We build bottling and packing lines to order, each for a different customer. The oil packers among them now load cases by hand, and we need a floor-mounted palletizing robot arm with its bottle gripper to do it.

1. Lift sixteen full bottles at once by the neck: two lanes at 143 mm centres, eight bottles touching in each. Bottle: 140 mm square, 306 mm tall, 3.8 kg; neck 36 mm, neck ring 46 mm, cap 39 mm.
2. Bottles may stand 3 mm out of place and differ by 5 mm in height.
3. Payload at the tool flange, gripper included: 200 kg. Flange to ISO 9409-1-160-6-M10, so that customers can fit other grippers.
4. Set bottles down level, lengthwise or crosswise, with their bases 0.15 to 1.5 m above the floor, 1.2 to 2.1 m from the turning axis, at stations spread over 280 degrees.
5. 240 lifts an hour, with a quarter turn and 0.6 m of lift at each end.
6. No bottle and no arm may drop when power, air or any drive element fails.
7. The foot stays within 1.1 m square on a concrete floor, everything stays under 3.2 m, and the whole weighs under 1,300 kg.
8. Indoor packing hall, 5 to 40 °C, dust and oil film.
9. Supply: 380 V three-phase with 6.5 kW for the motors; air at 5 bar. The control cabinet is separate.
10. Drives last 15,000 hours at full load.
11. 60 a year, at a works cost under 40,000 euros without cabinet.

The maker has a general machine shop with turning, milling, sheet work, welding and painting. Regular suppliers do castings, forgings, extrusions, mouldings, rubber, springs, heat treatment, electronics and drive components.

# The design

## What the work window asks of the arm

The bottles weigh 16 × 3.8 = 61 kg. With the gripper that comes to about 120 kg, but the flange must carry 200 kg, or 1,960 N. The bottles' bases hang 657 mm below the flange, so the flange works between 0.81 and 2.16 m.

| Layout | At the brief's limits | Verdict |
|---|---|---|
| Jointed arm, a gearhead at shoulder and elbow | The shoulder holds 1,960 × 2.1 = 4.1 kN m before its own arms | Needs a reducer larger than the waist's, and a second for the elbow; too dear |
| Arm on a mast carriage | 1.35 m of lift needs a longer screw and rails, which carry the same 4.1 kN m | Long, heavy guides |
| Pantograph on two short slides | 1.35 m / 5 = 270 mm of lift, 0.9 m / 6 = 150 mm of reach | Chosen |

In the pantograph the tool moves six times the reach slide, and five times the lift slide in the opposite direction. Payload weight loads only the lift drive.

## Arms that fold without locking

The front arm is 1,200 mm, the rear arm 1,440 and the forearm 1,300 ahead of the front elbow. The elbows are 260 apart. The lower link is 260 long and meets the rear arm 240 above its foot.

With both slides at their buffers the two feet stand at most √(402² + 256²) = 477 mm apart, and with these squeezed by 10 and 15 mm √(412² + 271²) = 493. Link and crank would lock straight at 500. The rear elbow peaks at about 2.79 m, under the 3.2 m allowed.

The payload bends the forearm by 1,960 × 1.2 = 2.35 kN m where its full depth begins. The two 5 × 235 mm sides alone give 92,000 mm³, hence 26 MPa. Sheet thickness is therefore chosen for stiffness and welding. Fatigue of the welds over 240 × 15,000 = 3.6 million lifts, with the arm's own weight and acceleration, has yet to be calculated.

Two rods and a triangular plate keep the tool level. Each rod has one left-hand and one right-hand end, so turning it trims the level.

## Four axes, need against supply

| Axis | Need | Drive |
|---|---|---|
| Waist | About 1,500 kg m² (estimate) through a quarter turn in 2.5 s: 1,510 N m, at up to 72°/s | 12.7 N m × 150 × 0.8 = 1,520 N m up to 60°/s; 4,570 for short peaks |
| Lift | 5 × 1,960 = 9.8 kN, plus wrist, arms and acceleration, not yet summed | 19.1 × 48/22 × 0.88 × 2π/0.010 = 23 kN |
| Reach | Up to 7 kN from the arms' weight (estimate) | 7.2 N m through the same ratio: 8.7 kN |
| Wrist | 16 kg m² through a quarter turn in 1.1 s: 83 N m | 1.6 × 81 × 0.8 = 103.7 N m |

The waist gearhead's own bearing is rated for 20.6 kN m and is the only waist bearing. The payload at 2.4 m puts 4.7 kN m on it, and the arms bring that to about 7.

Both slides use 50 × 10 ball screws, size 35 rails and belts of one ratio, so bearings, housings, covers, lock nuts and runner blocks are shared.

## Nothing drops

A motor brake is useless once a belt breaks. Each screw therefore has its own spring-applied brake. The lift's 80 N m holds 80 × 2π/0.010 = 50 kN. The reach's 30 N m faces 7,000 × 0.010/2π = 11 N m. A tooth sensor on each screw pulley is compared with the motor's encoder and drops the brakes when they disagree.

Suction on the caps is the cheap gripper. A 30 mm cup at 0.6 bar pulls 42 N against a bottle's 37 N, and lets go with the vacuum. I use two jaws under each neck ring instead. A 40 N spring draws a pin along slots at 4° to its stroke. Since tan 4° = 0.07 is below the friction of steel on steel, about 0.1 when oiled, a swinging bottle shouldn't prise the jaws open; that needs a shaking test with oily jaws. Air only opens them.

Each head floats 30 mm on two hangers to find its own bottle's height. Its cup has a 46.6 mm mouth and the cap's chamfered top is 35 mm across, so it catches caps 5.8 mm off.

## Materials and processes at 60 a year

| Pieces | Material | Process and what it asks |
|---|---|---|
| Pedestal | S235 | Laser-cut, bent, welded; 6 mm shells |
| Base | Cast iron | Sand-cast, milled; 2° draft, ribs and bosses in one piece |
| Body frame | S355 | Cut plate, welded, stress-relieved, then screw seats machined in one clamping |
| Turntable, carriages, brackets | S355 | Cut and milled; the lift carriage is also welded |
| Arms, forearm | S355 | Boxes and bent sheet, welded; bearing seats bored afterwards |
| Pivot pins | 42CrMo4 | Turned, hardened, ground |
| Pivot caps, bearing housings, tool flange | C45 | Turned |
| Wrist housing | Ductile iron | Sand-cast, milled; 16 mm walls |
| Covers | DC01 | 2 mm sheet, 1.5 for the louvre plates; laser-cut, rolled, welded |
| Gripper frame, heads | Aluminium | Sawn profiles, milled plate and blocks |
| Jaws; hangers | Stainless 304; 303 | Laser-cut and bent; turned |
| Cups, cable clamps | Acetal | Turned; cut and drilled |
| Spacer ring for other grippers | Aluminium | Turned; slots milled, threads tapped |

Aluminium pays in the gripper, because each kilogram there loads the lift screw with five. Cast arms would need a pattern for each link; welded ones need none.

Bought in are motors, gearheads, screws, rails, bearings, seals, belts, brakes, cylinders, valves and the rotary union.

## Cables through the moving places

The waist turns 330°. Its cables twist through the gearhead's 70 mm hollow between two rubber grips, which is cheaper than slip rings for the motors' power. An energy chain follows the reach carriage. The lines then climb inside the front arm and bow in the forearm, where the slack pays out as the joints open. At the wrist, air and signals pass a rotary union with slip rings, so the gripper's tubes never wind up.

## Building and servicing it

1. Weld the pedestal, bolt on its floor angles, and lower on the base with gearhead and motor.
2. Fit the waist stop and turntable, then the machined frame with its rail beds. These are clocked true to the screw seats and only then reamed for their dowels.
3. Fit carriages and screws.
4. Tighten each screw's lock nut in the open, before pulley or brake hides it.
5. Pin front arm, rear arm and forearm, then add wrist, rods and gripper.
6. Wire, set zeros and close the covers.

Once its air tube and plug are off the rotary union, the gripper comes off whole by eight bolts reached from above. To change the lift's endless belt, the screw's pulley is drawn off downward through a guarded 136 mm hole in the frame's floor.

For another gripper, the same eight bolts take a spacer ring. It is to come loose in the box, and isn't in the model yet. The union's air elbow stands 60 mm out of the flange's face, and the cable from its plug needs 52 + 23 = 75 mm to bend away. With 8 mm for the new gripper's pilot that makes 83, so the ring is 90 mm tall. It is 225 mm across with an 88 mm bore, and weighs about 7 kg. A spigot centres it in the flange's recess, a pin in the flange's dowel hole sets its angle, and its lower face repeats the ISO recess, threads and dowel hole. Two opposite slots, 50 mm wide and 50 high, run up from that face midway between threads, in gaps clear of the dowel hole: one lets out the tube, the other the cable.

## Check against the brief

| Target | Verdict |
|---|---|
| 1 Sixteen bottles, two lanes | Met: heads at 143 and 140.5 mm; end bottles stand 1.75 mm off |
| 2 Out of place, uneven height | Height met: the lift goes on 10 mm after the cups touch. Place to be tested: 1.75 + 3 = 4.75 mm against 5.8 leaves 1 mm for the robot's own error and the heads' play |
| 3 200 kg, ISO flange | Flange's bolt circle and recess met. The rotary union's stem stands 42 mm out of its face, so other grippers need an opening there or the spacer ring, which takes in stem and air elbow and repeats the ISO face below, at the cost of 90 mm of height; payload to be proved by a load test with 200 kg under that ring |
| 4 Work window | Window met: bases from the floor to 1.76 m, radius 1.1 to 2.38 m, waist 330°, wrist 350°. The rods keep the gripper level; its tilt under load is to be measured |
| 5 240 lifts an hour | To be tested: two turns 5 s, four lifts about 6 s, gripping 0.5 s, against 15 s |
| 6 Nothing drops | Power, air, motor or belt: by design, to be tested by cutting each. Broken ball screw or nut: missed, since nothing backs them up. Before release both carriages need spring-applied brakes that hold them to the frame without the screw, dropped by a position sensor on the carriage itself, because the pulley's tooth sensor can't see a break beyond it. Still to be checked: room for these brakes, since the runner blocks sweep nearly the whole rails, and how far the tool sinks before they bite |
| 7 Foot, height, mass | Foot and height met: 964 mm square, 2.79 m. Mass: 1,155 kg estimated without the carriage brakes, to be weighed. The pull on the ten M20 floor anchors must still be checked against the concrete |
| 8 Dust and oil | Rolling bearings and runner blocks are sealed and the junction box is IP66, but the arms' slot, the louvres and the pedestal's open windows let dust in; to be tested, and if it reaches the ball screws they need covers. How hot the motors get under the covers in a hall at 40 °C is still to be worked out |
| 9 Supply | Air met: 5 bar on a 25 mm piston pushes 245 N against the 40 N spring. Power depends on a limit: the nameplates add up to 2.0 + 3.0 + 1.5 + 0.5 = 7.0 kW, so the controller must cap the sum, short peaks included, at 6.5. Target 5 counts turns and lifts one after the other, and the most that then run together, lift and reach, make 3.0 + 1.5 = 4.5 |
| 10 15,000 hours | Estimated at 18,000 for screws and thrust bearings; to be tested. Rails, belts and gearheads still need their own estimate |
| 11 Cost | Not costed; parts and shop hours must be added up against the 40,000 euros before release. Served by the short slides, shared screw drives, welded arms and twisting cables |

The model still lacks the carriage brakes and their position sensors of target 6, and the spacer ring of target 3.

Also open: outside the required window, the controller must bar corners where the 1.2 m gripper, turned along the arm, would meet forearm or nose. These corners have to be mapped first.

Trade-offs I accept:
- Rated force holds only to half the top speed of waist and lift, and two thirds of the reach's. Top speeds are for light loads.
- The waist's stop pin bends in a full-speed overrun and is then replaced.
- Carriage pieces reamed together are match-marked and can't be swapped singly.

design.py (build123d, millimetres) builds the pieces and their assembly, and ends with product, the parts list, where each made piece names the folder of its shop programs. Part 1 of 6:

FILE: design.py
"""Four-axis pantograph palletizer, 200 kg, with a gripper for sixteen bottles."""

import math
from functools import cache

from build123d import *


# ---------------------------------------------------------------- sizes

# Pantograph: the tool moves six times the reach slide, and five times the lift slide the other way
RATIO = 6
FORE = 1300  # front elbow to wrist
FRONT = 1200  # front arm
TAIL = FORE / (RATIO - 1)  # between the elbows, and the lower link
REAR = FRONT * RATIO / (RATIO - 1)
KNEE = REAR - FRONT  # rear arm's foot to the lower link
LEAN = 20  # of both arms, back from upright
LIFT_X, LIFT_ENDS = 142, (1058, 1468)  # line of the rear arm's foot and its ends at the buffers
REACH_Z, REACH_ENDS = 1314, (-260, -35)  # the same for the front arm's foot
TRIP = 30  # the limit switches trip so far ahead of the buffers; past them more than half speed stops the robot
WAIST_SWING, WRIST_SWING = 330, 350
TOOL_AHEAD = 139  # wrist pivot to the tool axis
UPPER_CRANK, LOWER_CRANK = (-128, 122), (114, 98)  # levelling pins, from the pivots that they follow

# The pivots in the pose: V rear arm's foot, K knee, H front arm's foot, E front elbow, G rear elbow, W wrist
UP = Vector(math.sin(math.radians(LEAN)), 0, math.cos(math.radians(LEAN)))
K = Vector(LIFT_X + KNEE * UP.X, 0, REACH_Z)
V, H = K - UP * KNEE, K - Vector(TAIL, 0, 0)
E = H + UP * FRONT
G, W = E + Vector(TAIL, 0, 0), E - Vector(FORE, 0, 0)

# Pedestal
FOOT, FOOT_TOP, FOOT_PLATE = 392, 130, 10  # half width, height, top plate
FOOT_RIB = (10, 110)  # one under each of the column's chamfers
COLUMN, COLUMN_TOP, COLUMN_PLATE = 320, 740, 22
CHAMFER, SHELL, SHELL_BEND = 80, 6, 14  # corners, wall, outside radius of the bends
PEDESTAL_BORE = 440  # in the top plate
POST = (150, 70, 4)
OPEN_WINDOW, SHUT_WINDOW = (75, 212, 275, 605), (100, 205, 300, 570)  # from and to across, from and to in height; the waist motor passes an open one
PANEL, PANEL_AT, PANEL_SCREWS = (162, 328, 3), (152, 434), (134, 300)
STRIP, STRIP_HEIGHTS = (466, 26, 6), (257, 611)
CORNER_STRIP, CORNER_STRIP_AT = (20, 380, 3), 39  # on the chamfers beside the panels; from a chamfer's middle
HATCH, HATCH_Z, HATCH_SCREWS, HATCH_OPENING = (200, 100, 6), 62, [(-91, 0), (91, 0)], (164, 70)
HATCH_STRIP = (90, 3)
SOCKETS = {"Power socket": (32, (-58, -12)), "Signal socket": (25, (29,)), "Air union": (20, (63,))}  # thread and places
ANGLE, ANGLE_BEND, LONG_ANGLE, SHORT_ANGLE = (90, 8), 20, 600, 90
ANGLE_BOLT_X, ANGLE_HOLE_AT, ANCHOR_PITCH = 255, 55, 260

# Waist
BASE, BASE_HEIGHT, BASE_DECK, BASE_WALL, DRAFT = 326, 55, 17, 14, 2
BASE_TOP = COLUMN_TOP + BASE_HEIGHT
BASE_BOLTS = (8, 610, 22.5)  # number, circle, first angle
BASE_BOSS, BASE_SHIM = 20, (17, 50)  # level of the lower faces of the bosses under its deck, from its underside; bore and outside of the shims that it is levelled on
GEARHEAD_FLANGE, GEARHEAD_BOLTS = (486, 44.5), (24, 460, 7.5)
GEARHEAD_PILOT, GEARHEAD_BACK, GEARHEAD_HOLLOW, WAIST_OFFSET, WAIST_RATIO = 400, 80, 70, 120, 150
OUTPUT, OUTPUT_PILOT, OUTPUT_BOLTS = (360, 56), 90, (24, 336, 7.5)
TURNTABLE, TURNTABLE_Z = (410, 39), BASE_TOP + OUTPUT[1]
STOP_RADIUS, STOP_BLOCK, STOP_PAD = 288, (70, 35), (50, 25, 8)  # the pin meets a pad 1.8 deg past each end
STOP_SCREWS, STOP_DOWELS = [(10, 18), (-18, -18)], [(10, -18), (-18, 18)]
STOP_PIN, STOP_PLAY, STOP_BEAM = (45, 145), 0.3, (70, 40)
WAIST_SWITCHES = [(-240, y) for y in (-112, 112)]  # they see the stop's block 17 deg ahead of each end

# Frame in the body
FLOOR_Z, FLOOR, FLOOR_HALF, FLOOR_ENDS = TURNTABLE_Z + TURNTABLE[1], 20, 200, (-325, 410)
FLOOR_TOP = FLOOR_Z + FLOOR
FLOOR_BOLTS = [(s * x, t * y) for x, y in ((145, 40), (105, 92)) for s in (1, -1) for t in (1, -1)]
FLOOR_DOWELS = [(0, 125), (0, -125)]
FLOOR_RIB, PULLEY_WAY, GUARD, GUARD_SCREWS = (10, 50, 18), 136, (170, 3), (2, 154, 90)  # the lift screw's pulley goes on and off through the floor, to let its belt pass
FACED, POST_SEAT = 2, (34, 1)  # the frame is stress-relieved and then machined in one clamping: how deep its seats lie in the plates
FRAME_INSIDE, FRAME_SIDE = 172, 12
FRAME_OUTSIDE = FRAME_INSIDE + FRAME_SIDE
PLATE, BULKHEAD, CROSS_PLATE, LIFT_DECK = 20, 40, 30, 38  # thickness of the brackets, and of the plates that take thrust or buffers
RAIL_Y, RAIL_PITCH, BED, BED_SHOULDER, BED_SUNK = 132, 80, (58, 30), 3, 14
REACH_BED, REACH_BED_AT, REACH_BED_SCREW = 472, (-167, 1155), 136  # length; middle of its face in x and z; its outer screws, which pass the bulkhead
LIFT_BED, LIFT_BED_AT = 700, (375, 1280)
BLOCK, BLOCK_HOLES, RAIL_HALF = (110, 70, 55), 50, 17  # size 35 runner block: length, width, height over the rail's seat
BLOCK_STEEL = 80  # its length between the end caps
TIE, TIE_X, TIE_TOP, TIE_STEM = (30, 50), 422, 1055, (82, 58)  # the head tie's stem: half width, height
STOP_LUG, STOP_LUG_X = (50, 56, 80), 270
BOX, BOX_AT, BOX_WALL, BOX_LID, BOX_SCREWS, LID_SCREWS = (180, 120, 60), (-2, 1110), 3, 5, (168, 138), (168, 108)  # the junction box, on the near side
BOARD, BOARD_SEAT, BOARD_RISE = (150, 90, 1.6), 9, 4
BOARD_HOLES = [(s * 71, t * 41) for s in (-1, 1) for t in (-1, 1)] + [(0, -20), (0, 20)]  # the middle two back up the terminals
LEADS = (("waist near", "waist far", "reach out", "reach in", "lift down", "lift up"), ("trunk", "gripper", "reach brake", "reach belt", "lift belt", "lift brake"))  # two rows of glands
GLAND_PITCH, GLAND_ROWS, TERMINAL_ROWS, TRUNK_TERMINALS = 26, (18, 43), (-32, -8), (-32, 36)

# Screw drives, measured along the screw from the pulley's outer face
LEAD, SCREW, SHAFT, SHAFT_END = 10, 50, 24, 3
LIFT_SCREW_AT, REACH_SCREW_AT = (310, 0, 911), (-443, 0, 1125)
PULLEY_WIDTH, BELT_PITCH, BELT_WIDTH, TEETH, PULLEY_CAP = 36, 8, 30, (48, 22), (40, 6)
PULLEY_HUB, PULLEY_RECESS = (50, 12), 58  # the lift screw's pulley is dished by the length of its hub, to take the lock nut
LIFT_BELT, REACH_BELT, MOTOR_Y, MOTOR_SEAT, JACK_SCREW = 880, 792, 253, 61, 30
THRUST_BEARING, THRUST_SHOULDER, CAGE_ROOM = (35, 80, 22.75), 68, 1.5  # a matched pair of 31307, face to face
THRUST_PAIR = 2 * THRUST_BEARING[2]
COVER_AT, COVER_FLANGE, COVER_SPIGOT = {"Lift": 38, "Reach": 62}, 13, 3
COVER_NIPPLE, COVER_GREASE_WAY = -22.5, 31.5  # angle of the nipple, radius of the way on to the bearings
LOCK_NUT, NUT_CLEAR, COLLAR, THRUST_SEAL = (52, 12), 1, 45, (55, 7)  # the lock nut stands clear of the cover, on a spacer; the seals run on that and on the screw's collar
HOUSING, HOUSING_FLANGE, HOUSING_PILOT, HOUSING_NOSE = 130, 15, 94, 82
HOUSING_LENGTH = COVER_SPIGOT + THRUST_PAIR + CAGE_ROOM + THRUST_SEAL[1]
HOUSING_BOLTS, HOUSING_TURNS = (4, 112, 45), {"Lift": 45, "Reach": 90}
TAIL_BEARING = (25, 52, 15)  # 6205, free to float
JOURNAL_GRIP, END_WASHER = 0.015, (10.5, 30, 2.5)  # m5 in the bearings; ISO 7093
THRUST_AT = {axis: at + COVER_FLANGE + COVER_SPIGOT for axis, at in COVER_AT.items()}
SEAT_AT = {axis: at + COVER_FLANGE + HOUSING_FLANGE for axis, at in COVER_AT.items()}  # where the housing bears on the frame
SHOULDER_AT = {axis: at - NUT_CLEAR - LOCK_NUT[1] - 1 for axis, at in COVER_AT.items()}
PULLEY_AT = {"Lift": -PULLEY_HUB[1], "Reach": 0}
LIFT_TAIL_AT, REACH_TAIL_AT = 637, 491
NUT_BODY, NUT_LENGTHS, NUT_FLANGE, NUT_CIRCLE = 75, {"Lift": 90, "Reach": 70}, (110, 85, 16), 93  # DIN 69051, 50 x 10; its flange: diameter, flats, thickness
KEY, LONG_KEY, KEY_END = (8, 7, 28), (8, 7, 40), 3  # DIN 6885 A; how far it stops short of the shaft's end
SCREW_KEYS = {"Lift": KEY, "Reach": LONG_KEY}  # the long one drives the reach's pulley and its brake
BUFFERS = {"Lift": (50, 40, 10), "Reach": (40, 30, 8)}  # diameter, height, stud; the lift leaves them 12 to 15 mm of squeeze, the reach 7 to 10
LIFT_BUFFERS, REACH_BUFFERS = [(-41, 62), (-41, -62)], [(64, 0), (-64, 0)]
DECK_POSTS, POST_SPIGOT = [(-95, 0), (72, 70), (72, -70)], (22, 6)
TOP_BRACKET_SCREWS = [(TIE_X - LIFT_SCREW_AT[0], y) for y in (-60, -20, 20, 60)]
TOP_BRACKET_DOWELS = [(TIE_X - LIFT_SCREW_AT[0], y) for y in (-40, 40)]
TAIL_BLOCK_SCREWS, TAIL_BLOCK_DOWELS = ([(x, y) for x, _ in REACH_BUFFERS] for y in (-30, -58))
BRAKE, BRAKE_BOLTS, BRAKE_HUB, BRAKE_LEAD = (165, 66), (3, 145, 60), 36, (100, -40)  # size 14; radius and angle of its lead's way down
FLAT_BRAKE, FLAT_BRAKE_BOLTS, FLAT_BRAKE_SUNK = (124, 24), (4, 112, 0), 5.5  # on the reach's thrust cover, round the lock nut
SENSOR_BRACKET, SENSOR_RADIUS, SENSOR_SCREWS = (14, 32, 40, 4), 73, [(22, -13), (22, 13)]  # reach past the sensor, foot, width, thickness; the sensor reads the teeth of a screw's pulley
SENSOR_AT, REACH_SENSOR_ANGLE = 21, 195
SHELF, GUSSET = (150, 12), (90, 8)
MOTOR_LARGE = dict(flange=130, plate=12, spigot=110, circle=145, hole=9, shaft=SHAFT, reach=58, key=KEY, centre=(8, 19))  # 130-frame servo
MOTOR_SMALL = dict(flange=60, plate=7, spigot=50, circle=70, hole=5.5, shaft=14, reach=30, key=(5, 5, 16), centre=(5, 14))  # 60-frame servo
PINION_END = 4
MOTORS = {"Waist": (MOTOR_LARGE, 240), "Lift": (MOTOR_LARGE, 275), "Reach": (MOTOR_LARGE, 195), "Wrist": (MOTOR_SMALL, 128)}  # frame, length without encoder

# Carriages, from their pivots
BEAM, BEAM_FRONT, BEAM_RISE, SHOE, SHOE_LENGTH, LIFT_BLOCKS = 50, 102, 22, 23, 194, (-60, 60)
RIB, RIB_Y = 20, 55
CARRIAGE, CARRIAGE_HALF, CARRIAGE_ENDS, REACH_BLOCKS = 24, 177, (-146, 90), (-78, 34)
CARRIAGE_TOP = REACH_BED_AT[1] + BLOCK[2] + CARRIAGE - REACH_Z
PIVOT_BLOCK_SCREW, PIVOT_BLOCK_DOWEL, PIVOT_BLOCK_FOOT = 78, 33, 25
NUT_BRACKET_X, NUT_BRACKET, NUT_BRACKET_SCREWS, NUT_BRACKET_DOWELS = 0, 50, [(x, y) for x in (-13, 13) for y in (-60, -20, 20, 60)], [(0, -40), (0, 40)]
LEVEL_BASE, LEVEL_FOOT, LEVEL_BASE_SCREWS, LEVEL_BASE_DOWELS = 25, 22, (-70, 0, 70), (-35, 35)
SWITCHES = {**{f"reach {way}": (end + block + s * (BLOCK_STEEL / 2 - TRIP), 1183) for way, s, end, block in zip(("out", "in"), (-1, 1), REACH_ENDS, REACH_BLOCKS)},  # they see the runner blocks
            **{f"lift {way}": (309, end + BEAM_RISE + s * (SHOE_LENGTH / 2 - TRIP)) for way, s, end in zip(("down", "up"), (-1, 1), LIFT_ENDS)}}  # they see the shoe

# Pivots: 32010 tapered roller bearings, 50 x 80 x 20, behind 60 x 80 x 8 seals
PIN, SPIGOT, RACE, SHOULDER_BORE, BOSS = 50, 60, 80, 72, 104
CONE, SEAL, SEAL_AT = 20, 8, 22
CAP, CAP_FLANGE, CAP_REACH, CAP_FLOOR, CAP_SCREWS = 90, 8, 40, 10, (4, 75, 45)
SEAT, WRIST_SEAT, LINK_SEAT = 50, 32, 6  # from the middle to each bearing's shoulder
BOSS_HALF, WRIST_BOSS_HALF, LINK_BOSS_HALF = 80, 73, 36
FIT = 0.04  # play of a pilot, off the shaft
CUP_SEAT = RACE - 0.04  # P7
SHIM = 0.5  # picked in steps of 0.05 to set each pair of bearings
CAP_SHIM = 1.5  # lies in a spot face under each cap's flange, and is ground to the gap that is left when the bearings are set
GREASE_AT, LUG_NIPPLE = 16, 28.5  # radius of the grease way in cap and pin; height of the nipple in a front lug

# Arms
ARM_WIDTH, CHEEK, BOX_CORNER, RAMP, RAMP_EDGE = 170, 25, 12, 92, 5
FRONT_DEPTH, FRONT_WALL, FRONT_BOX, FRONT_CHEEK = 140, 6, (190, 960), 372
LUG, LUG_RADIUS, FOOT_CAP, TOP_CAP = 40, 62, 15, 6
REAR_DEPTH, REAR_WALL, REAR_BOX, REAR_MITRE, REAR_LID = 150, 5, (638, 1286), 38, 4
HEAD_CHEEK, HEAD_RAMP, FOOT_CHEEK = 226, 20, 778
FORK_RELIEF = (4, 630)  # depth and end of what is milled off inside the rear arm's fork, where it passes brake, buffers and frame
LINK_WEB = (70, 25)
FORE_WIDTH, FORE_WALL, FORE_RADIUS = 130, 5, 70
FORE_CREST, FORE_CREST_X, FORE_BEND, FORE_RIM = 165, (98, -100), 15, 14  # at the crest the sides stand proud of the top by their rim
FORE_SEAM = 30  # wrap and belly meet this far inside the end pivots
CABLE_SLOT, FOOT_SLOT_X, TOP_SLOT_X = (64, 24), -46, -10
BELLY_SLOT, BELLY_SLOT_X, MOUTH = (120, 64), -100, (96, 15, 230)  # the mouth in the forearm's tip: width, run along the top, angle of its lower edge

# Levelling linkage
ROD_Y, ROD, ROD_WALL, ROD_PIN = -134.5, 28, 3, 20
SLEEVE, DECK_POST = (30, 21), (32, 17)  # outside and bore
BALL_WIDTH, ROD_END_REACH, PLUG_AT, PLUG_COLLAR = 25, 77, 95, 15
THIN_NUT, PIN_SPACER, ROD_SPACER = 10, 8, 30
TRIANGLE, TRIANGLE_Y, TRIANGLE_BOLTS, EYE = 20, 155, (8, 86, 0), 24
HUB_BEARING, HUB_BEARING_AT, HUB_COVER, HUB_BOSS = (40, 68, 15), 13, 6, (58, 4)  # 6008; its place on the stub

# Wrist, from where the tool axis meets the pivot's level
WRIST_RADIUS, WRIST_INSIDE, WRIST_BOTTOM, WRIST_FLOOR, WRIST_TOP = 92, 76, -80, 20, 100
WRIST_PILOT, WRIST_OFFSET, WRIST_RATIO, WRIST_MOTOR_Z = 140, 42, 81, -35
WRIST_FLANGE, WRIST_BOLTS = (182, 15), [(82.5, s * a) for s in (1, -1) for a in (42, 78, 114, 150)]
WRIST_PLUG = (240, -35)  # angle and height of the screw plug in its wall
UNION_STEM, UNION_END, UNION_HALF, UNION_TOP = (20, 17), -190, 16, 55  # the rotary union: its stem and flats, the stem's end, half width and top of its body
UNION_SCREWS, UNION_LEVEL, UNION_INLETS, UNION_OUTLET = [(20, -24), (20, 24)], -15, 42, -178  # heights of the arriving cables, of its inlets, and of the socket in its stem
UNION_FITTINGS, FITTING_RUN = {"Union elbow": (9.7, 0.907, 16, 10), "Union plug": (8, 1, 9, 11)}, 22  # thread, pitch, diameter, height of the axis
DRIVER, DRIVER_SCREWS = 3, [(0, -22), (0, 22)]  # the plate that turns the stem
WRIST_OUTPUT_Z, WRIST_OUTPUT_BOLTS, WRIST_BORE = -123, (6, 70, 0), 22
TOOL_FLANGE, TOOL_FACE = (225, 18), -148
TOOL_BOLTS, TOOL_RECESS, RECESS_DEPTH, TOOL_DOWEL = (6, 160, 0), 100, 8, (80, 30)  # ISO 9409-1-160-6-M10
RIM_BOLTS = (8, 200, 22.5)  # they hold the gripper from above, so that it comes off whole

# Covers: outline with outside radii, from the rear bottom corner up and over to the front
COVER, COVER_HALF, SEAM_Y = 2, 325, -115
COVER_CORNERS = [(415, FLOOR_Z, 0), (482, 1050, 20), (428, 1787, 120), (136, 1787, 200), (-204, 1579, 1500), (-450, 1266, 20), (-450, 1063, 20), (-330, FLOOR_Z, 0)]
SLOT_TOP, SLOT_NOSE = (-200, 140), 115  # the arms' slot: its sides on top, its half width at the nose
SLOT_REAR_END, SLOT_STEP, SLOT_NOSE_END = (1, 585), (4, 274), (4, 378)  # edge of the outline, and how far along it
COVER_LUGS, COVER_SCREW_Y, COVER_LUG = [(1, 80), (1, 430), (6, 155)], 210, (70, 42, 40, 6)
SEAM_SCREW, SEAM_TAB = (1, 316), (40, 4)
TOP_SCREW, TOP_SCREW_Y = (2, 214), 225  # on each cover it closes the thread for a lifting eye
VENT, VENT_AT, VENT_SCREWS, VENT_OPENING = (327, 116, 1.5), (-40, 1086), (311, 100), (290, 88)
LOUVRE, LOUVRE_GRID = (100, 20, 7), (164, 30)

# Gripper, from the top of its frame
GRIP_PLATE, GRIP_FRAME, PROFILE, END_CAP = (310, 400, 20), (310, 1200), 45, 4
GRIP_PLATE_BORE = 80
GRIP_RAIL_X = (GRIP_FRAME[0] - PROFILE) / 2
CROSS_BARS = [s * y for y in (177.5, 390, (GRIP_FRAME[1] - PROFILE) / 2) for s in (1, -1)]
GRIP_PLATE_SCREWS = [(s * GRIP_RAIL_X, y) for s in (1, -1) for y in (-175, -112, 112, 175)]
BOTTLE, LANE_PITCH = 140, 143
ROW_PITCH = BOTTLE + 0.5  # the bottles queue against each other, so the end ones of a row stand under 2 mm off their heads
CARRIER, CARRIER_BAR, CARRIER_SCREW_PITCH = (300, 276, 10), (25, 1140), 200
CARRIER_Z = -PROFILE - CARRIER_BAR[0] - CARRIER[2]
CARRIERS = [k * ROW_PITCH for k in (-3, -1, 1, 3)]
DECK, DECKS, DECK_SCREW_PITCH, UNIT_SCREWS = (310, 130, 4), (480, -300), 90, [(-40, 0), (40, 0)]
HANGER, HANGER_X = (12, 144), 43
FLOAT, BUSH = 30, (14, 20, 20, 1)  # each head can ride up its hangers so far; outside, length, flange and its thickness of their bushes
HEAD_SPRING = (1.2, 16, 24, 185)  # wire, outside, coils, free length: a pair presses with 20 N, and 34 at the end
HEAD_FLANGE, HEAD_BODY, HEAD_FORK = (108, 40, 20), (52, 96), (20.2, 23)
JAW, JAW_PLAY, JAW_PIVOT, JAW_TIP, JAW_BEND, JAW_FINGER = 4, 0.1, (18, -87), -142, 9, (20, 34)
JAW_PIN_Z, WEDGE, WEDGE_SLOT = -58, 4, (1.5, 22.5)  # the pin with the jaws shut; angle of its slots to the piston's axis, and their run over and under it
KNUCKLE, KNUCKLE_TOP, STROKE = (20, 34), -32, 25
CYLINDER_NOSE, CYLINDER_ROD = (22, 1.5), (10, 1.25)  # threads of an ISO 6432 cylinder
NECK, NECK_RING, BOTTLE_CAP = 36, 46, 39
CUP, CUP_PLAY, CUP_DEPTHS = 52, 0.6, (9.5, 26, 36, 40.5)  # its roof, the ends of its throat and its cone, its rim
CUP_SCREWS, CUP_SUNK = [(-15.5, 0), (15.5, 0)], 4.5

# Cable guides and clamps: diameters of the cables through the waist (anticlockwise from +x) and up the arm
WAIST_CABLES, WAIST_CABLE_CIRCLE, ARM_CABLES = (5, 7, 11, 9, 10, 7, 11, 7, 11), (10, 48, 0), (5, 7, 6, 10, 9)
GLAND, GLANDS = (20, 1.5), [(-WAIST_OFFSET, y) for y in (160, 125)]  # thread; places for the waist motor's two cables
GRIP_DISC, GRIP_DISC_SCREWS, CABLE_HOLE = (104, 8), [(0, -44), (0, 44)], 70
GRIP_RUBBER, GRIP_EAR, GRIP_SQUEEZE = (28, 68, 6), 8, 1  # two discs squeeze a rubber ring on to the cables
CLAMP, CLAMP_LEVEL, CLAMP_CAP, CLAMP_BITE = (74, 12), 14, 10, 0.5  # a split clamp: length and thickness, height of its base and its cap, and how much it squeezes a cable
CLAMP_LANES, CLAMP_SCREWS = (-22, -13, -3.5, 7.5, 20), [(-31, 0), (31, 0)]
CHAIN, CHAIN_ROOM, CHAIN_RADIUS, CHAIN_Y = (64, 28), (50, 21), 75, 276  # the energy chain to the reach carriage: outside and inside
CHAIN_FIXED, CHAIN_MOVING, CHAIN_BEND = -200, -45, -40  # x of its fixed end; from the carriage's pivot, its other end and the middle of its bend
CHAIN_FOOT, CHAIN_SCREWS, CHAIN_CLAMP = 25, [(-13, -15), (-13, 15)], -33  # behind each end: its bracket, the bracket's screws, a clamp
LEDGE, OUTRIGGER_ROOT, OUTRIGGER_SCREWS = 6, 118, [(-78, 140), (-22, 140)]  # thickness of the plates under the chain's two ends
PIVOT_CLAMP_Y, LUG_CLAMP_AT = 212, 100  # from a clamp on the pivot's axis to one on the front arm, the cables' span stays the same as the arm swings
CLAMP_LUG = (26, 6)  # carries the clamp at the front arm's top
SERVICE_LOOP, LOOP_BEND = [(-100, 100), (-220, 100), (-320, -57.5)], 55  # from the elbow: the cables' bow in the forearm, which pays out as elbow and wrist open
BOND_LOOP, BOND_TURN = [(40, -195), (-40, -160)], (10, -118)  # from the elbow, in the front arm's fork and under the forearm: the slack of the earth bond between them
GUIDE, GUIDE_WINDOW, GUIDE_SCREWS = (156, 84, 8), (100, 52), (138, 50)
WRIST_LANES, WRIST_CLAMP, WRIST_CLAMP_X, WRIST_CLAMP_SCREWS = (-39, -27, 26, 39), (96, 12), 42, [(-14, 0), (14, 0)]  # length of the clamp, height of its cap
EARTH_AT = {"foot": (58, 280), "floor": (110, 0), "wall": (-300, 1060), "foot cap": (0, CLAMP_LANES[0]), "top cap": (-10, 55), "belly": (-60, 52)}

# Fasteners: thread: pitch, clearance hole, cap head, key, counterbore
THREADS = {3: (0.5, 3.4, 5.5, 2.5, 6.5), 4: (0.7, 4.5, 7, 3, 8), 5: (0.8, 5.5, 8.5, 4, 10), 6: (1, 6.6, 10, 5, 11), 8: (1.25, 9, 13, 6, 14),
           10: (1.5, 11, 16, 8, 17), 12: (1.75, 13.5, 18, 10, 20), 16: (2, 17.5, 24, 14, 26)}
HEXAGONS = {4: (7, 2.8, 3.2), 8: (13, 5.3, 6.8), 10: (16, 6.4, 8.4), 16: (24, 10, 14.8), 20: (30, 12.5, 18)}  # across flats, bolt head, nut


# ---------------------------------------------------------------- sketches and features

def polar(radius, angle):
    return radius * math.cos(math.radians(angle)), radius * math.sin(math.radians(angle))


def ring(count, circle, first=0):
    return [polar(circle / 2, first + 360 * k / count) for k in range(count)]


def grid(dx, dy, at=(0, 0)):
    return [(at[0] + s * dx / 2, at[1] + t * dy / 2) for s in (-1, 1) for t in (-1, 1)]


def row(count, pitch):
    return [(k - (count - 1) / 2) * pitch for k in range(count)]


def box(x0, x1, y0, y1, r=0):
    return [(x0, y0, r), (x1, y0, r), (x1, y1, r), (x0, y1, r)]


def centred(dx, dy, r=0):
    return box(-dx / 2, dx / 2, -dy / 2, dy / 2, r)


def mirrored(right):
    """The corners of a symmetric outline from those of its right half, bottom to top."""
    return [*right, *((-x, *rest) for x, *rest in reversed(right))]


def octagon(half, chamfer, r=0):
    return mirrored([(half - chamfer, -half, r), (half, chamfer - half, r), (half, half - chamfer, r), (half - chamfer, half, r)])


def discs_of(corners):
    """The circles that round the corners (x, y, radius); a right turn has a negative radius."""
    discs = []
    for before, (x, y, *r), after in zip([corners[-1], *corners], corners, [*corners[1:], corners[0]]):
        if not r or not r[0]:
            discs.append((x, y, 0))
            continue
        a, b = Vector(x - before[0], y - before[1]).normalized(), Vector(after[0] - x, after[1] - y).normalized()
        centre = Vector(x, y) + (b - a) * (r[0] / abs(a.cross(b).Z))
        discs.append((centre.X, centre.Y, math.copysign(r[0], a.cross(b).Z)))
    return discs


def tangents(discs):
    """The straights of a string laid anticlockwise round the circles: start, end and heading of each."""
    lines = []
    for (x0, y0, r0), (x1, y1, r1) in zip(discs, discs[1:]):
        heading = math.atan2(y1 - y0, x1 - x0) + math.asin((r0 - r1) / math.hypot(x1 - x0, y1 - y0))
        out = Vector(math.sin(heading), -math.cos(heading))
        lines.append((Vector(x0, y0) + out * r0, Vector(x1, y1) + out * r1, heading))
    return lines


def string(discs):
    edges, lines = [], tangents(discs)
    for k, (start, end, heading) in enumerate(lines):
        if (end - start).length > 1e-6:
            edges.append(Edge.make_line(start, end))
        if k + 1 < len(lines) and (lines[k + 1][0] - end).length > 1e-6:
            edges.append(Edge.make_tangent_arc(end, (math.cos(heading), math.sin(heading), 0), lines[k + 1][0]))
    return edges


def face_of(edges, plane):
    face = Face(Wire(edges))
    return plane * (face if face.normal_at().Z > 0 else -face)


def wrap(discs, plane=Plane.XY):
    """The face inside a closed string round the circles (x, y, radius)."""
    edges = string([*discs, *discs[:2]])
    return face_of(edges[:len(edges) - len(string(discs[:2]))], plane)


def outline(corners, plane=Plane.XY):
    return wrap(discs_of(corners), plane)


def strip(discs, thickness, plane=Plane.XY):
    """The section of a bent sheet whose outside follows the string."""
    inner = [(x, y, r - thickness) for x, y, r in discs]
    outside, inside = tangents(discs), tangents(inner)
    ends = [Edge.make_line(outside[0][0], inside[0][0]), Edge.make_line(outside[-1][1], inside[-1][1])]
    return face_of([*string(discs), *string(inner), *ends], plane)


def slot(x0, x1, y, width, plane=Plane.XY):
    return wrap([(x0, y, width / 2), (x1, y, width / 2)], plane)


def half_section(corners):
    """The section of a turned piece from its corners (diameter, z, chamfer)."""
    points = []
    for before, (d, z, *c), after in zip([corners[-1], *corners], corners, [*corners[1:], corners[0]]):
        here = Vector(d / 2, z)
        points += [here + (Vector(n[0] / 2, n[1]) - here).normalized() * c[0] for n in (before, after)] if c else [here]
    return outline([(p.X, p.Y) for p in points], Plane.XZ)


def top(z):
    return Plane.XY.offset(z)


def under(z):
    """Looking up at z; y is reversed."""
    return Plane((0, 0, z), x_dir=(1, 0, 0), z_dir=(0, 0, -1))


def rounds(points, d, plane, height):
    """Round bosses that stand on the plane."""
    with Locations(*(plane.location * Pos(x, y) for x, y in points)):
        Cylinder(d / 2, height, align=(Align.CENTER, Align.CENTER, Align.MIN))


def holes(points, d, plane, depth, lead_in=0):
    """Plain holes down from the plane."""
    with Locations(*(plane.location * Pos(x, y) for x, y in points)):
        Cylinder(d / 2, depth, align=(Align.CENTER, Align.CENTER, Align.MAX), mode=Mode.SUBTRACT)
        if lead_in:
            Cone(d / 2, d / 2 + lead_in, lead_in, align=(Align.CENTER, Align.CENTER, Align.MAX), mode=Mode.SUBTRACT)


def clearance(points, thread, plane, depth, sunk=0):
    holes(points, THREADS[thread][1], plane, depth)
    if sunk:
        holes(points, THREADS[thread][4], plane, sunk)


def countersunk(points, thread, plane, depth):
    holes(points, THREADS[thread][1], plane, depth, (2.24 * thread - THREADS[thread][1]) / 2)


def tapped(points, thread, plane, depth, pitch=0):
    """Blind tapped holes, drilled two pitches deeper."""
    pitch = pitch or THREADS[thread][0]
    holes(points, thread, plane, depth)
    holes(points, round(thread - pitch + 0.01, 1), plane, depth + 2 * pitch)


def reamed(points, d, plane, depth):
    """Blind holes that end in the drill's point."""
    holes(points, d, plane, depth)
    with Locations(*(plane.location * Pos(x, y, -depth) for x, y in points)):
        Cone(0, d / 2, 0.3 * d, align=(Align.CENTER, Align.CENTER, Align.MAX), mode=Mode.SUBTRACT)


def cut(face, depth):
    extrude(face, -depth, mode=Mode.SUBTRACT)


CENTRE = [(0, 0)]


# ---------------------------------------------------------------- pedestal

def half_shell(half):
    return discs_of([(-half, 0, 0), *octagon(half, CHAMFER, SHELL_BEND)[-2:], *octagon(half, CHAMFER, SHELL_BEND)[:2], (half, 0, 0)])


def wall(half, angle):
    """The outside of one of the pedestal's four faces; 0 is the one toward -y."""
    return Plane(Rot(0, 0, angle) * Plane.XZ.offset(half).location)


def lining(gap):
    """The octagon that lies inside the column's shell."""
    inset = SHELL + gap
    return octagon(COLUMN - inset, CHAMFER - inset * (2 - math.sqrt(2)), SHELL_BEND - inset)


@cache
def make_foot_shell():
    with BuildPart() as shell:
        extrude(strip(half_shell(FOOT), SHELL), FOOT_TOP - FOOT_PLATE)
        w, h = HATCH_OPENING
        cut(outline(box(-w / 2, w / 2, HATCH_Z - h / 2, HATCH_Z + h / 2, 8), wall(FOOT, 0)), SHELL)
        holes([(x, HATCH_Z) for x, _ in HATCH_SCREWS], 6, wall(FOOT, 0), SHELL)
        for angle, sides in ((0, (1, -1)), (90, (-1,)), (-90, (1,))):
            clearance([(s * ANGLE_BOLT_X, ANGLE_HOLE_AT) for s in sides], 16, wall(FOOT, angle), SHELL)
    return shell.part


@cache
def make_foot_plate():
    with BuildPart() as plate:
        extrude(outline(octagon(FOOT, CHAMFER, SHELL_BEND)), FOOT_PLATE)
        holes(CENTRE, CABLE_HOLE, top(FOOT_PLATE), FOOT_PLATE)
        holes(GRIP_DISC_SCREWS, 5, top(FOOT_PLATE), FOOT_PLATE)
        holes(GLANDS, GLAND[0], top(FOOT_PLATE), FOOT_PLATE)
        holes([EARTH_AT["foot"]], 6, top(FOOT_PLATE), FOOT_PLATE)
    return plate.part


CHAMFER_FACE = (2 * COLUMN - CHAMFER) / math.sqrt(2)
FOOT_RIB_AT = CHAMFER_FACE - SHELL / 2
FOOT_RIB_HALF = (FOOT - SHELL) * math.sqrt(2) - FOOT_RIB_AT


@cache
def make_foot_rib():
    """It takes the column's corners straight to the foot's walls, so that the plate between doesn't bend."""
    thickness, height = FOOT_RIB
    with BuildPart() as rib:
        extrude(outline(mirrored([(FOOT_RIB_HALF - y, y) for y in (-thickness / 2, thickness / 2)])), height / 2, both=True)
    return rib.part


def column_shell(shut):
    """Half of the column; the faces at the angles in shut take panels."""
    with BuildPart() as shell:
        extrude(strip(half_shell(COLUMN), SHELL, top(FOOT_TOP)), COLUMN_TOP - FOOT_TOP - 4)
        for angle, sides in ((0, (1, -1)), (90, (-1,)), (-90, (1,))):
            x0, x1, z0, z1 = SHUT_WINDOW if angle in shut else OPEN_WINDOW
            for s in sides:
                cut(outline(box(s * x0, s * x1, z0, z1, 4), wall(COLUMN, angle)), SHELL)
                if angle in shut:
                    holes(grid(*PANEL_SCREWS, (s * PANEL_AT[0], PANEL_AT[1])), 6, wall(COLUMN, angle), SHELL)
    return shell.part


@cache
def make_column_front():
    return column_shell((0, -90))


@cache
def make_column_back():
    return column_shell((90,))


@cache
def make_column_post():
    width, depth, thickness = POST
    with BuildPart() as post:
        extrude(outline(centred(width, depth, 2 * thickness)), COLUMN_TOP - SHIM - COLUMN_PLATE - FOOT_TOP)
        extrude(outline(centred(width - 2 * thickness, depth - 2 * thickness, thickness)), COLUMN_TOP, mode=Mode.SUBTRACT)
    return post.part


@cache
def make_column_sill():
    with BuildPart() as sill:
        extrude(outline(lining(0.1)), SHELL)
        cut(outline(octagon(205, 110, 20), top(SHELL)), SHELL)
        for angle in (0, 90, 180, 270):
            cut(outline(box(-POST[0] / 2 - 0.1, POST[0] / 2 + 0.1, COLUMN - SHELL - POST[1] - 0.1, COLUMN + 10, 2 * POST[2]), top(SHELL).rotated((0, 0, angle))), SHELL)
    return sill.part


@cache
def make_column_top():
    with BuildPart() as plate:
        extrude(outline(lining(0.1)), COLUMN_PLATE)
        holes(CENTRE, PEDESTAL_BORE, top(COLUMN_PLATE), COLUMN_PLATE)
        holes(ring(*BASE_BOLTS), 16, top(COLUMN_PLATE), COLUMN_PLATE)
    return plate.part


@cache
def make_panel_strip():
    with BuildPart() as bar:
        extrude(outline(centred(*STRIP[:2], 2)), STRIP[2])
    return bar.part


@cache
def make_corner_strip():
    with BuildPart() as bar:
        extrude(outline(centred(*CORNER_STRIP[:2], 2)), CORNER_STRIP[2])
    return bar.part


@cache
def make_access_panel():
    with BuildPart() as panel:
        extrude(outline(centred(*PANEL[:2], 2)), PANEL[2])
        clearance(grid(*PANEL_SCREWS), 6, top(PANEL[2]), PANEL[2])
    return panel.part


@cache
def make_foot_hatch():
    with BuildPart() as hatch:
        extrude(outline(centred(*HATCH[:2], 4)), HATCH[2])
        clearance(HATCH_SCREWS, 6, top(HATCH[2]), HATCH[2])
    return hatch.part


@cache
def make_hatch_strip():
    with BuildPart() as bar:
        extrude(outline(centred(HATCH_STRIP[0], HATCH[1] - 4, 2)), HATCH_STRIP[1])
    return bar.part


@cache
def make_socket_plate():
    with BuildPart() as plate:
        add(make_foot_hatch())
        for thread, spots in SOCKETS.values():
            holes([(x, 0) for x in spots], thread, top(HATCH[2]), HATCH[2])
    return plate.part


ANGLE_PATH = discs_of([(0, ANGLE[0], 0), (0, 0, ANGLE_BEND), (ANGLE[0], 0, 0)])


def floor_angle(length, bolts, anchors):
    thickness = ANGLE[1]
    with BuildPart() as angle:
        extrude(strip(ANGLE_PATH, thickness, Plane.YZ), length / 2, both=True)
        clearance([(x, ANGLE_HOLE_AT) for x in bolts], 16, Plane.XZ, thickness)
        holes([(x, ANGLE_HOLE_AT) for x in anchors], 22, top(thickness), thickness)  # for M20 anchors
    return angle.part


@cache
def make_long_angle():
    return floor_angle(LONG_ANGLE, (-ANGLE_BOLT_X, ANGLE_BOLT_X), row(3, ANCHOR_PITCH))


@cache
def make_short_angle():
    return floor_angle(SHORT_ANGLE, (0,), (0,))


# ---------------------------------------------------------------- waist

def base_casting(stock=0):
    """The base as it is cast: a ribbed dish, with stock on its top and rim."""
    deck = BASE_HEIGHT - BASE_DECK
    with BuildPart() as casting:
        extrude(outline(octagon(BASE, CHAMFER + 5, 70), top(BASE_HEIGHT)), -BASE_HEIGHT - stock, taper=DRAFT)
        if stock:
            extrude(outline(octagon(BASE, CHAMFER + 5, 70), top(BASE_HEIGHT)), stock, taper=DRAFT)
        extrude(outline(octagon(BASE - BASE_WALL - 4, CHAMFER - 6, 52), top(deck)), -deck - stock, taper=-DRAFT, mode=Mode.SUBTRACT)
        revolve(half_section([(0, BASE_BOSS), (GEARHEAD_BOLTS[1] + 30, BASE_BOSS), (GEARHEAD_BOLTS[1] + 38, deck), (0, deck)]), Axis.Z)
        extrude(outline(box(GEARHEAD_BOLTS[1] / 2, BASE - 8, -40, 40), top(deck)), BASE_BOSS + 2 - deck, taper=DRAFT)  # under the stop
        for x, y in ring(*BASE_BOLTS):
            pad = Plane(Pos(x, y, deck) * Rot(0, 0, 90 * round(math.degrees(math.atan2(y, x)) / 90)))
            extrude(wrap([(0, 0, 30), (36, -30, 0), (36, 30, 0)], pad), -deck - stock, taper=DRAFT)
        for k in range(BASE_BOLTS[0]):
            rib = Plane(Rot(0, 0, BASE_BOLTS[2] + 360 * k / BASE_BOLTS[0]) * Plane.YZ.offset(GEARHEAD_BOLTS[1] / 2).location)
            extrude(outline(mirrored([(6, 26), (8, deck)]), rib), (BASE_BOLTS[1] - GEARHEAD_BOLTS[1]) / 2)
        fillet([edge for edge in casting.edges() if all(abs((edge @ t).Z - deck) < 0.01 for t in (0, 1))], 3)
    return casting.part


BASE_STOP_SCREWS, BASE_STOP_DOWELS = ([(STOP_RADIUS + x, y) for x, y in spots] for spots in (STOP_SCREWS, STOP_DOWELS))


@cache
def make_base():
    with BuildPart() as base:
        add(base_casting())
        holes(CENTRE, GEARHEAD_PILOT, top(BASE_HEIGHT), BASE_HEIGHT, 1)
        clearance(ring(*BASE_BOLTS), 16, top(BASE_HEIGHT), BASE_HEIGHT, 17)
        holes(ring(*GEARHEAD_BOLTS), 12, top(BASE_HEIGHT), BASE_HEIGHT)
        holes(BASE_STOP_SCREWS + BASE_STOP_DOWELS, 16, top(BASE_HEIGHT), BASE_HEIGHT - BASE_BOSS)
    return base.part


@cache
def make_waist_stop():
    size, height = STOP_BLOCK
    with BuildPart() as stop:
        extrude(outline(centred(size, size)), height)
        clearance(STOP_SCREWS, 16, top(height), height, 17)
        holes(STOP_DOWELS, 16, top(height), height)
    return stop.part


@cache
def make_stop_pin():
    """Left soft: it takes the 3.5 kJ of a full load at full speed by bending 30 degrees, and is then replaced."""
    d, length = STOP_PIN
    with BuildPart() as bar:
        revolve(half_section([(0, -length), (d - STOP_PLAY, -length, 1), (d - STOP_PLAY, 0), (d + 9, 0), (d + 9, 6, 1), (0, 6)]), Axis.Z)
    return bar.part


@cache
def make_stop_beam():
    """It is welded in with the pin through it and the floor."""
    width, height = STOP_BEAM
    with BuildPart() as beam:
        extrude(outline(centred(width, 2 * FRAME_INSIDE)), height)
        holes(CENTRE, STOP_PIN[0], top(height), height, 1)
        holes([(0, height / 2)], 8, Plane.YZ.offset(width / 2), width / 2)
    return beam.part


@cache
def make_turntable():
    d, height = TURNTABLE
    with BuildPart() as table:
        rounds(CENTRE, d, Plane.XY, height)
        holes(CENTRE, OUTPUT_PILOT, under(0), height, 1)
        clearance(ring(*OUTPUT_BOLTS), 12, top(height), height, 13)
        holes(FLOOR_BOLTS, 16, top(height), height)
        holes(FLOOR_DOWELS, 12, top(height), height)
    return table.part


# ---------------------------------------------------------------- frame

def motor_offset(belt):
    """How far to one side a motor stands, for a stock belt length."""
    large, small = (n * BELT_PITCH / math.pi for n in TEETH)
    b = belt - math.pi * (large + small) / 2
    centres = (b + math.sqrt(b * b - 2 * (large - small) ** 2)) / 4
    return math.sqrt(centres ** 2 - MOTOR_Y ** 2)


LIFT_MOTOR_AT, REACH_MOTOR_AT = (-motor_offset(LIFT_BELT), MOTOR_Y), (-MOTOR_Y, -motor_offset(REACH_BELT))
NUT_BOLTS = [polar(NUT_CIRCLE / 2, end + a) for end in (0, 180) for a in (-45, -15, 15, 45)]
FLOOR_POSTS = [(LIFT_SCREW_AT[0] + x, y) for x, y in DECK_POSTS]
SENSOR_HEIGHTS = {"Lift": LIFT_SCREW_AT[2] + SENSOR_AT - FLOOR_TOP, "Reach": SEAT_AT["Reach"] - FACED - SENSOR_AT}  # over the floor and the bulkhead
LIFT_SENSOR_FOOT = Pos(LIFT_SCREW_AT[0], 0, FLOOR_TOP) * Rot(0, 0, math.degrees(math.atan2(LIFT_MOTOR_AT[1], LIFT_MOTOR_AT[0]))) * Pos(SENSOR_RADIUS, 0, 0)
REACH_SENSOR_FOOT = Rot(0, 0, REACH_SENSOR_ANGLE) * Pos(SENSOR_RADIUS, 0, 0) * Rot(180, 0, 0)
JACK_AT = MOTOR_SEAT + MOTOR_LARGE["plate"] / 2
JACK_SCREWS = {"Lift": (LIFT_SCREW_AT[0] + LIFT_MOTOR_AT[0], LIFT_SCREW_AT[2] + JACK_AT), "Reach": (REACH_SCREW_AT[0] + JACK_AT, REACH_SCREW_AT[2] + REACH_MOTOR_AT[1])}


def sensor_screws(foot):
    return [tuple((foot * Pos(*at)).position)[:2] for at in SENSOR_SCREWS]


def rail_holes(bed):
    return [(x, 0) for x in row((bed - 50) // RAIL_PITCH + 1, RAIL_PITCH)]


def bed_screws(bed):
    spots = row(len(rail_holes(bed)) - 1, RAIL_PITCH)
    if bed == REACH_BED:
        spots[0], spots[-1] = -REACH_BED_SCREW, REACH_BED_SCREW
    return [(x, -BED[1] / 2) for x in spots]


def bed_dowels(bed):
    return [(rail_holes(bed)[k][0], -BED[1] / 2) for k in (0, -1)]


def on_frame_side(spots):
    """Where the screws or dowels of both beds meet the side plate."""
    return [(REACH_BED_AT[0] + u, REACH_BED_AT[1] + v) for u, v in spots(REACH_BED)] + [(LIFT_BED_AT[0] - v, LIFT_BED_AT[1] + u) for u, v in spots(LIFT_BED)]


@cache
def make_frame_floor():
    face = top(FLOOR)
    with BuildPart() as floor:
        extrude(outline(box(*FLOOR_ENDS, -FLOOR_HALF, FLOOR_HALF, 3)), FLOOR)
        holes(CENTRE, CABLE_HOLE, face, FLOOR)
        holes([LIFT_SCREW_AT[:2]], PULLEY_WAY, face, FLOOR)
        holes([(-STOP_RADIUS, 0)], STOP_PIN[0], face, FLOOR)
        holes(GRIP_DISC_SCREWS + sensor_screws(LIFT_SENSOR_FOOT) + [(LIFT_SCREW_AT[0] + x, y) for x, y in ring(*GUARD_SCREWS)], 5, face, FLOOR)
        holes([EARTH_AT["floor"]], 6, face, FLOOR)
        clearance(FLOOR_BOLTS, 16, face, FLOOR)
        holes(FLOOR_DOWELS + WAIST_SWITCHES, 12, face, FLOOR)
        holes(FLOOR_POSTS, 16, face, FLOOR)
        holes(FLOOR_POSTS, POST_SEAT[0], face, POST_SEAT[1])
        holes(FLOOR_POSTS, POST_SPIGOT[0], face, POST_SEAT[1] + POST_SPIGOT[1] + 0.5)
    return floor.part


@cache
def make_floor_rib():
    """It carries the lift's pull past the pulley's way to the frame's sides; its ends pass under the rail beds."""
    (thickness, height, ends), bed = FLOOR_RIB, FRAME_INSIDE - BED[0]
    with BuildPart() as rib:
        extrude(outline(mirrored([(FRAME_INSIDE, 0), (FRAME_INSIDE, ends), (bed - 5, ends, 20), (bed - 45, height, 20)])), thickness)
    return rib.part


@cache
def make_pulley_guard():
    d, thickness = GUARD
    with BuildPart() as guard:
        rounds(CENTRE, d, Plane.XY, thickness)
        clearance(ring(*GUARD_SCREWS), 5, top(thickness), thickness)
    return guard.part


STOP_LUG_Z = LIFT_ENDS[1] + BEAM_RISE + BEAM / 2 + BUFFERS["Lift"][1]


@cache
def make_frame_side():
    nose, back, ridge, front = REACH_BED_AT[0] - REACH_BED / 2, TIE_X + TIE[0] / 2, STOP_LUG_Z + STOP_LUG[2], STOP_LUG_X - 34
    belt_way = [(130, FLOOR_TOP), (130, 958, 10), (270, 958, 10), (270, FLOOR_TOP)]
    face = top(FRAME_SIDE)
    with BuildPart() as plate:
        extrude(outline([(-320, FLOOR_TOP), *belt_way, (FLOOR_ENDS[1], FLOOR_TOP), (back, 975), (back, ridge - 40), (410, ridge), (front, ridge, 5), (front, 1510, 20), (282, 1430, 20), (282, 1200, 70), (nose, 1200, 5), (nose, 1020)]), FRAME_SIDE)
        cut(outline(box(-270, -100, 935, 1040, 25), face), FRAME_SIDE)  # cable way
        holes([(LIFT_X, round(V.Z))], CAP + 6, face, FRAME_SIDE)  # for the rear arm's foot pin
        holes([*SWITCHES.values(), *on_frame_side(bed_screws), *on_frame_side(bed_dowels)], 12, face, FRAME_SIDE)
        holes([EARTH_AT["wall"]], 6, face, FRAME_SIDE)
        holes(JACK_SCREWS.values(), 8, face, FRAME_SIDE)
        holes(grid(*BOX_SCREWS, BOX_AT), 5, face, FRAME_SIDE)
    return plate.part

def rail_bed(length):
    """Its shoulder lines the rail up. Its side is milled to suit the welded frame; it is bolted on and clocked true to the screw's seats, and only then drilled and reamed for its dowels, through the frame's side."""
    width, thickness = BED
    out = FRAME_INSIDE - RAIL_Y
    with BuildPart() as bed:
        extrude(outline([(out - width, -thickness), (out, -thickness), (out, BED_SHOULDER), (RAIL_HALF, BED_SHOULDER), (RAIL_HALF, 0), (out - width, 0)], Plane.YZ), length / 2, both=True)
        holes(rail_holes(length), 8, Plane.XY, thickness)
        clearance(bed_screws(length), 12, Plane.XZ.offset(width - out), width, BED_SUNK)
        reamed([(x, -z) for x, z in bed_dowels(length)], 12, Plane((0, out, 0), x_dir=(1, 0, 0), z_dir=(0, 1, 0)), 29)
    return bed.part


@cache
def make_reach_bed():
    return rail_bed(REACH_BED)


@cache
def make_lift_bed():
    return rail_bed(LIFT_BED)


@cache
def make_bulkhead():
    shoulder = REACH_BED_AT[1] - BED[1] - REACH_SCREW_AT[2] - 3
    with BuildPart() as plate:
        extrude(outline(mirrored([(FRAME_INSIDE, -100), (FRAME_INSIDE, shoulder), (94, shoulder, 10), (84, 74, 10)])), BULKHEAD)
        holes(CENTRE, HOUSING + 4, under(0), FACED)
        holes(CENTRE, HOUSING_PILOT, under(FACED), BULKHEAD, 1)
        tapped([(x, -y) for x, y in sensor_screws(REACH_SENSOR_FOOT)], 5, under(0), 11)
        clearance(ring(*HOUSING_BOLTS), 8, top(BULKHEAD), BULKHEAD)
        tapped(REACH_BUFFERS, BUFFERS["Reach"][2], top(BULKHEAD), 18)
    return plate.part


HORNS = (80, -75, 25)  # half width, root and tip


@cache
def make_cross_plate():
    """Cables pass its arch and the ball nut its slot; the two horns carry the buffers and the tail block."""
    (half, root, tip), foot, gap = HORNS, FLOOR_TOP - REACH_SCREW_AT[2], NUT_FLANGE[1] / 2 + 1.5
    with BuildPart() as plate:
        extrude(outline(mirrored([(56, foot + 85, 25), (56, foot), (FRAME_INSIDE, foot), (FRAME_INSIDE, root - 10), (half, root - 10, 10), (half, tip, 5), (gap, tip, 5), (gap, -70, 15)])), CROSS_PLATE)
        cut(outline(box(-FRAME_INSIDE, FRAME_INSIDE, root, tip), top(CROSS_PLATE)), FACED)
        holes(TAIL_BLOCK_SCREWS, 10, top(CROSS_PLATE), CROSS_PLATE)
        holes(TAIL_BLOCK_DOWELS + REACH_BUFFERS, 8, top(CROSS_PLATE), CROSS_PLATE)
    return plate.part


@cache
def make_frame_tie():
    with BuildPart() as tie:
        extrude(outline(centred(TIE[0], 2 * FRAME_INSIDE)), -TIE[1])
    return tie.part


@cache
def make_head_tie():
    """Its stem rises between the rear arm's cheeks to the top bracket."""
    (thickness, height), (half, stem) = TIE, TIE_STEM
    crest = Plane((0, 0, thickness / 2), x_dir=(1, 0, 0), z_dir=(0, 1, 0))
    with BuildPart() as tie:
        extrude(outline(mirrored([(FRAME_INSIDE, -stem - height), (FRAME_INSIDE, -stem), (half, -stem, 10), (half, 0)])), thickness)
        tapped([(y, 0) for _, y in TOP_BRACKET_SCREWS], 10, crest, 24)
        reamed([(y, 0) for _, y in TOP_BRACKET_DOWELS], 8, crest, 22)
    return tie.part


@cache
def make_stop_lug():
    """It takes the load's fall into the frame's side."""
    with BuildPart() as lug:
        extrude(outline(centred(*STOP_LUG[:2])), STOP_LUG[2])
        tapped(CENTRE, BUFFERS["Lift"][2], under(0), 22)
    return lug.part


@cache
def make_motor_shelf():
    width, thickness = SHELF
    with BuildPart() as shelf:
        extrude(outline([(-width / 2, FRAME_OUTSIDE - MOTOR_Y), (width / 2, FRAME_OUTSIDE - MOTOR_Y), (width / 2, 68, 4), (-width / 2, 68, 4)]), thickness)
        holes(CENTRE, MOTOR_LARGE["spigot"] + 6, top(thickness), thickness)
        for x, y in ring(4, MOTOR_LARGE["circle"], 45):  # a jack screw pushes the motor out to tension its belt
            cut(wrap([(x, y - 3, 4.5), (x, y + 3, 4.5)], top(thickness)), thickness)
    return shelf.part


@cache
def make_shelf_gusset():
    with BuildPart() as gusset:
        extrude(outline([(0, 0), (125, 0), (125, 10), (10, GUSSET[0]), (0, GUSSET[0])]), GUSSET[1])
    return gusset.part


COVER_LUG_PATH = discs_of([(COVER_LUG[1], 0, 0), (0, 0, 2 * COVER_LUG[3]), (0, -COVER_LUG[0], 0)])


@cache
def make_cover_lug():
    with BuildPart() as lug:
        extrude(strip(COVER_LUG_PATH, COVER_LUG[3]), COVER_LUG[2] / 2, both=True)
        holes([(COVER_SCREW_Y - FRAME_OUTSIDE, 0)], 6, Plane.XZ.offset(COVER_LUG[3]), COVER_LUG[3])
    return lug.part


# ---------------------------------------------------------------- screw drives and carriages

@cache
def make_thrust_housing():
    """Its bore is cut a little shorter than the measured pair and the cover's spigot, so that the cover squeezes both outer rings."""
    race, depth, pilot, relief = THRUST_BEARING[1], COVER_SPIGOT + THRUST_PAIR - FIT, HOUSING_PILOT - FIT, HOUSING_LENGTH - THRUST_SEAL[1]
    end = HOUSING_FLANGE + LIFT_DECK - 0.5
    with BuildPart() as housing:
        revolve(half_section([(race, 0, 0.5), (HOUSING, 0, 1), (HOUSING, HOUSING_FLANGE, 1), (pilot, HOUSING_FLANGE), (pilot, end, 1), (HOUSING_NOSE, end), (HOUSING_NOSE, HOUSING_LENGTH, 0.5),
                              (THRUST_SEAL[0], HOUSING_LENGTH, 0.5), (THRUST_SEAL[0], relief), (THRUST_SHOULDER, relief), (THRUST_SHOULDER, depth), (race, depth)]), Axis.Z)
        clearance(ring(*HOUSING_BOLTS), 8, top(HOUSING_FLANGE), HOUSING_FLANGE)
    return housing.part


COVER_HEIGHT = COVER_FLANGE + COVER_SPIGOT
COVER_NIPPLE_SEAT = Plane((*polar(HOUSING / 2, COVER_NIPPLE), COVER_FLANGE / 2), z_dir=polar(1, COVER_NIPPLE))
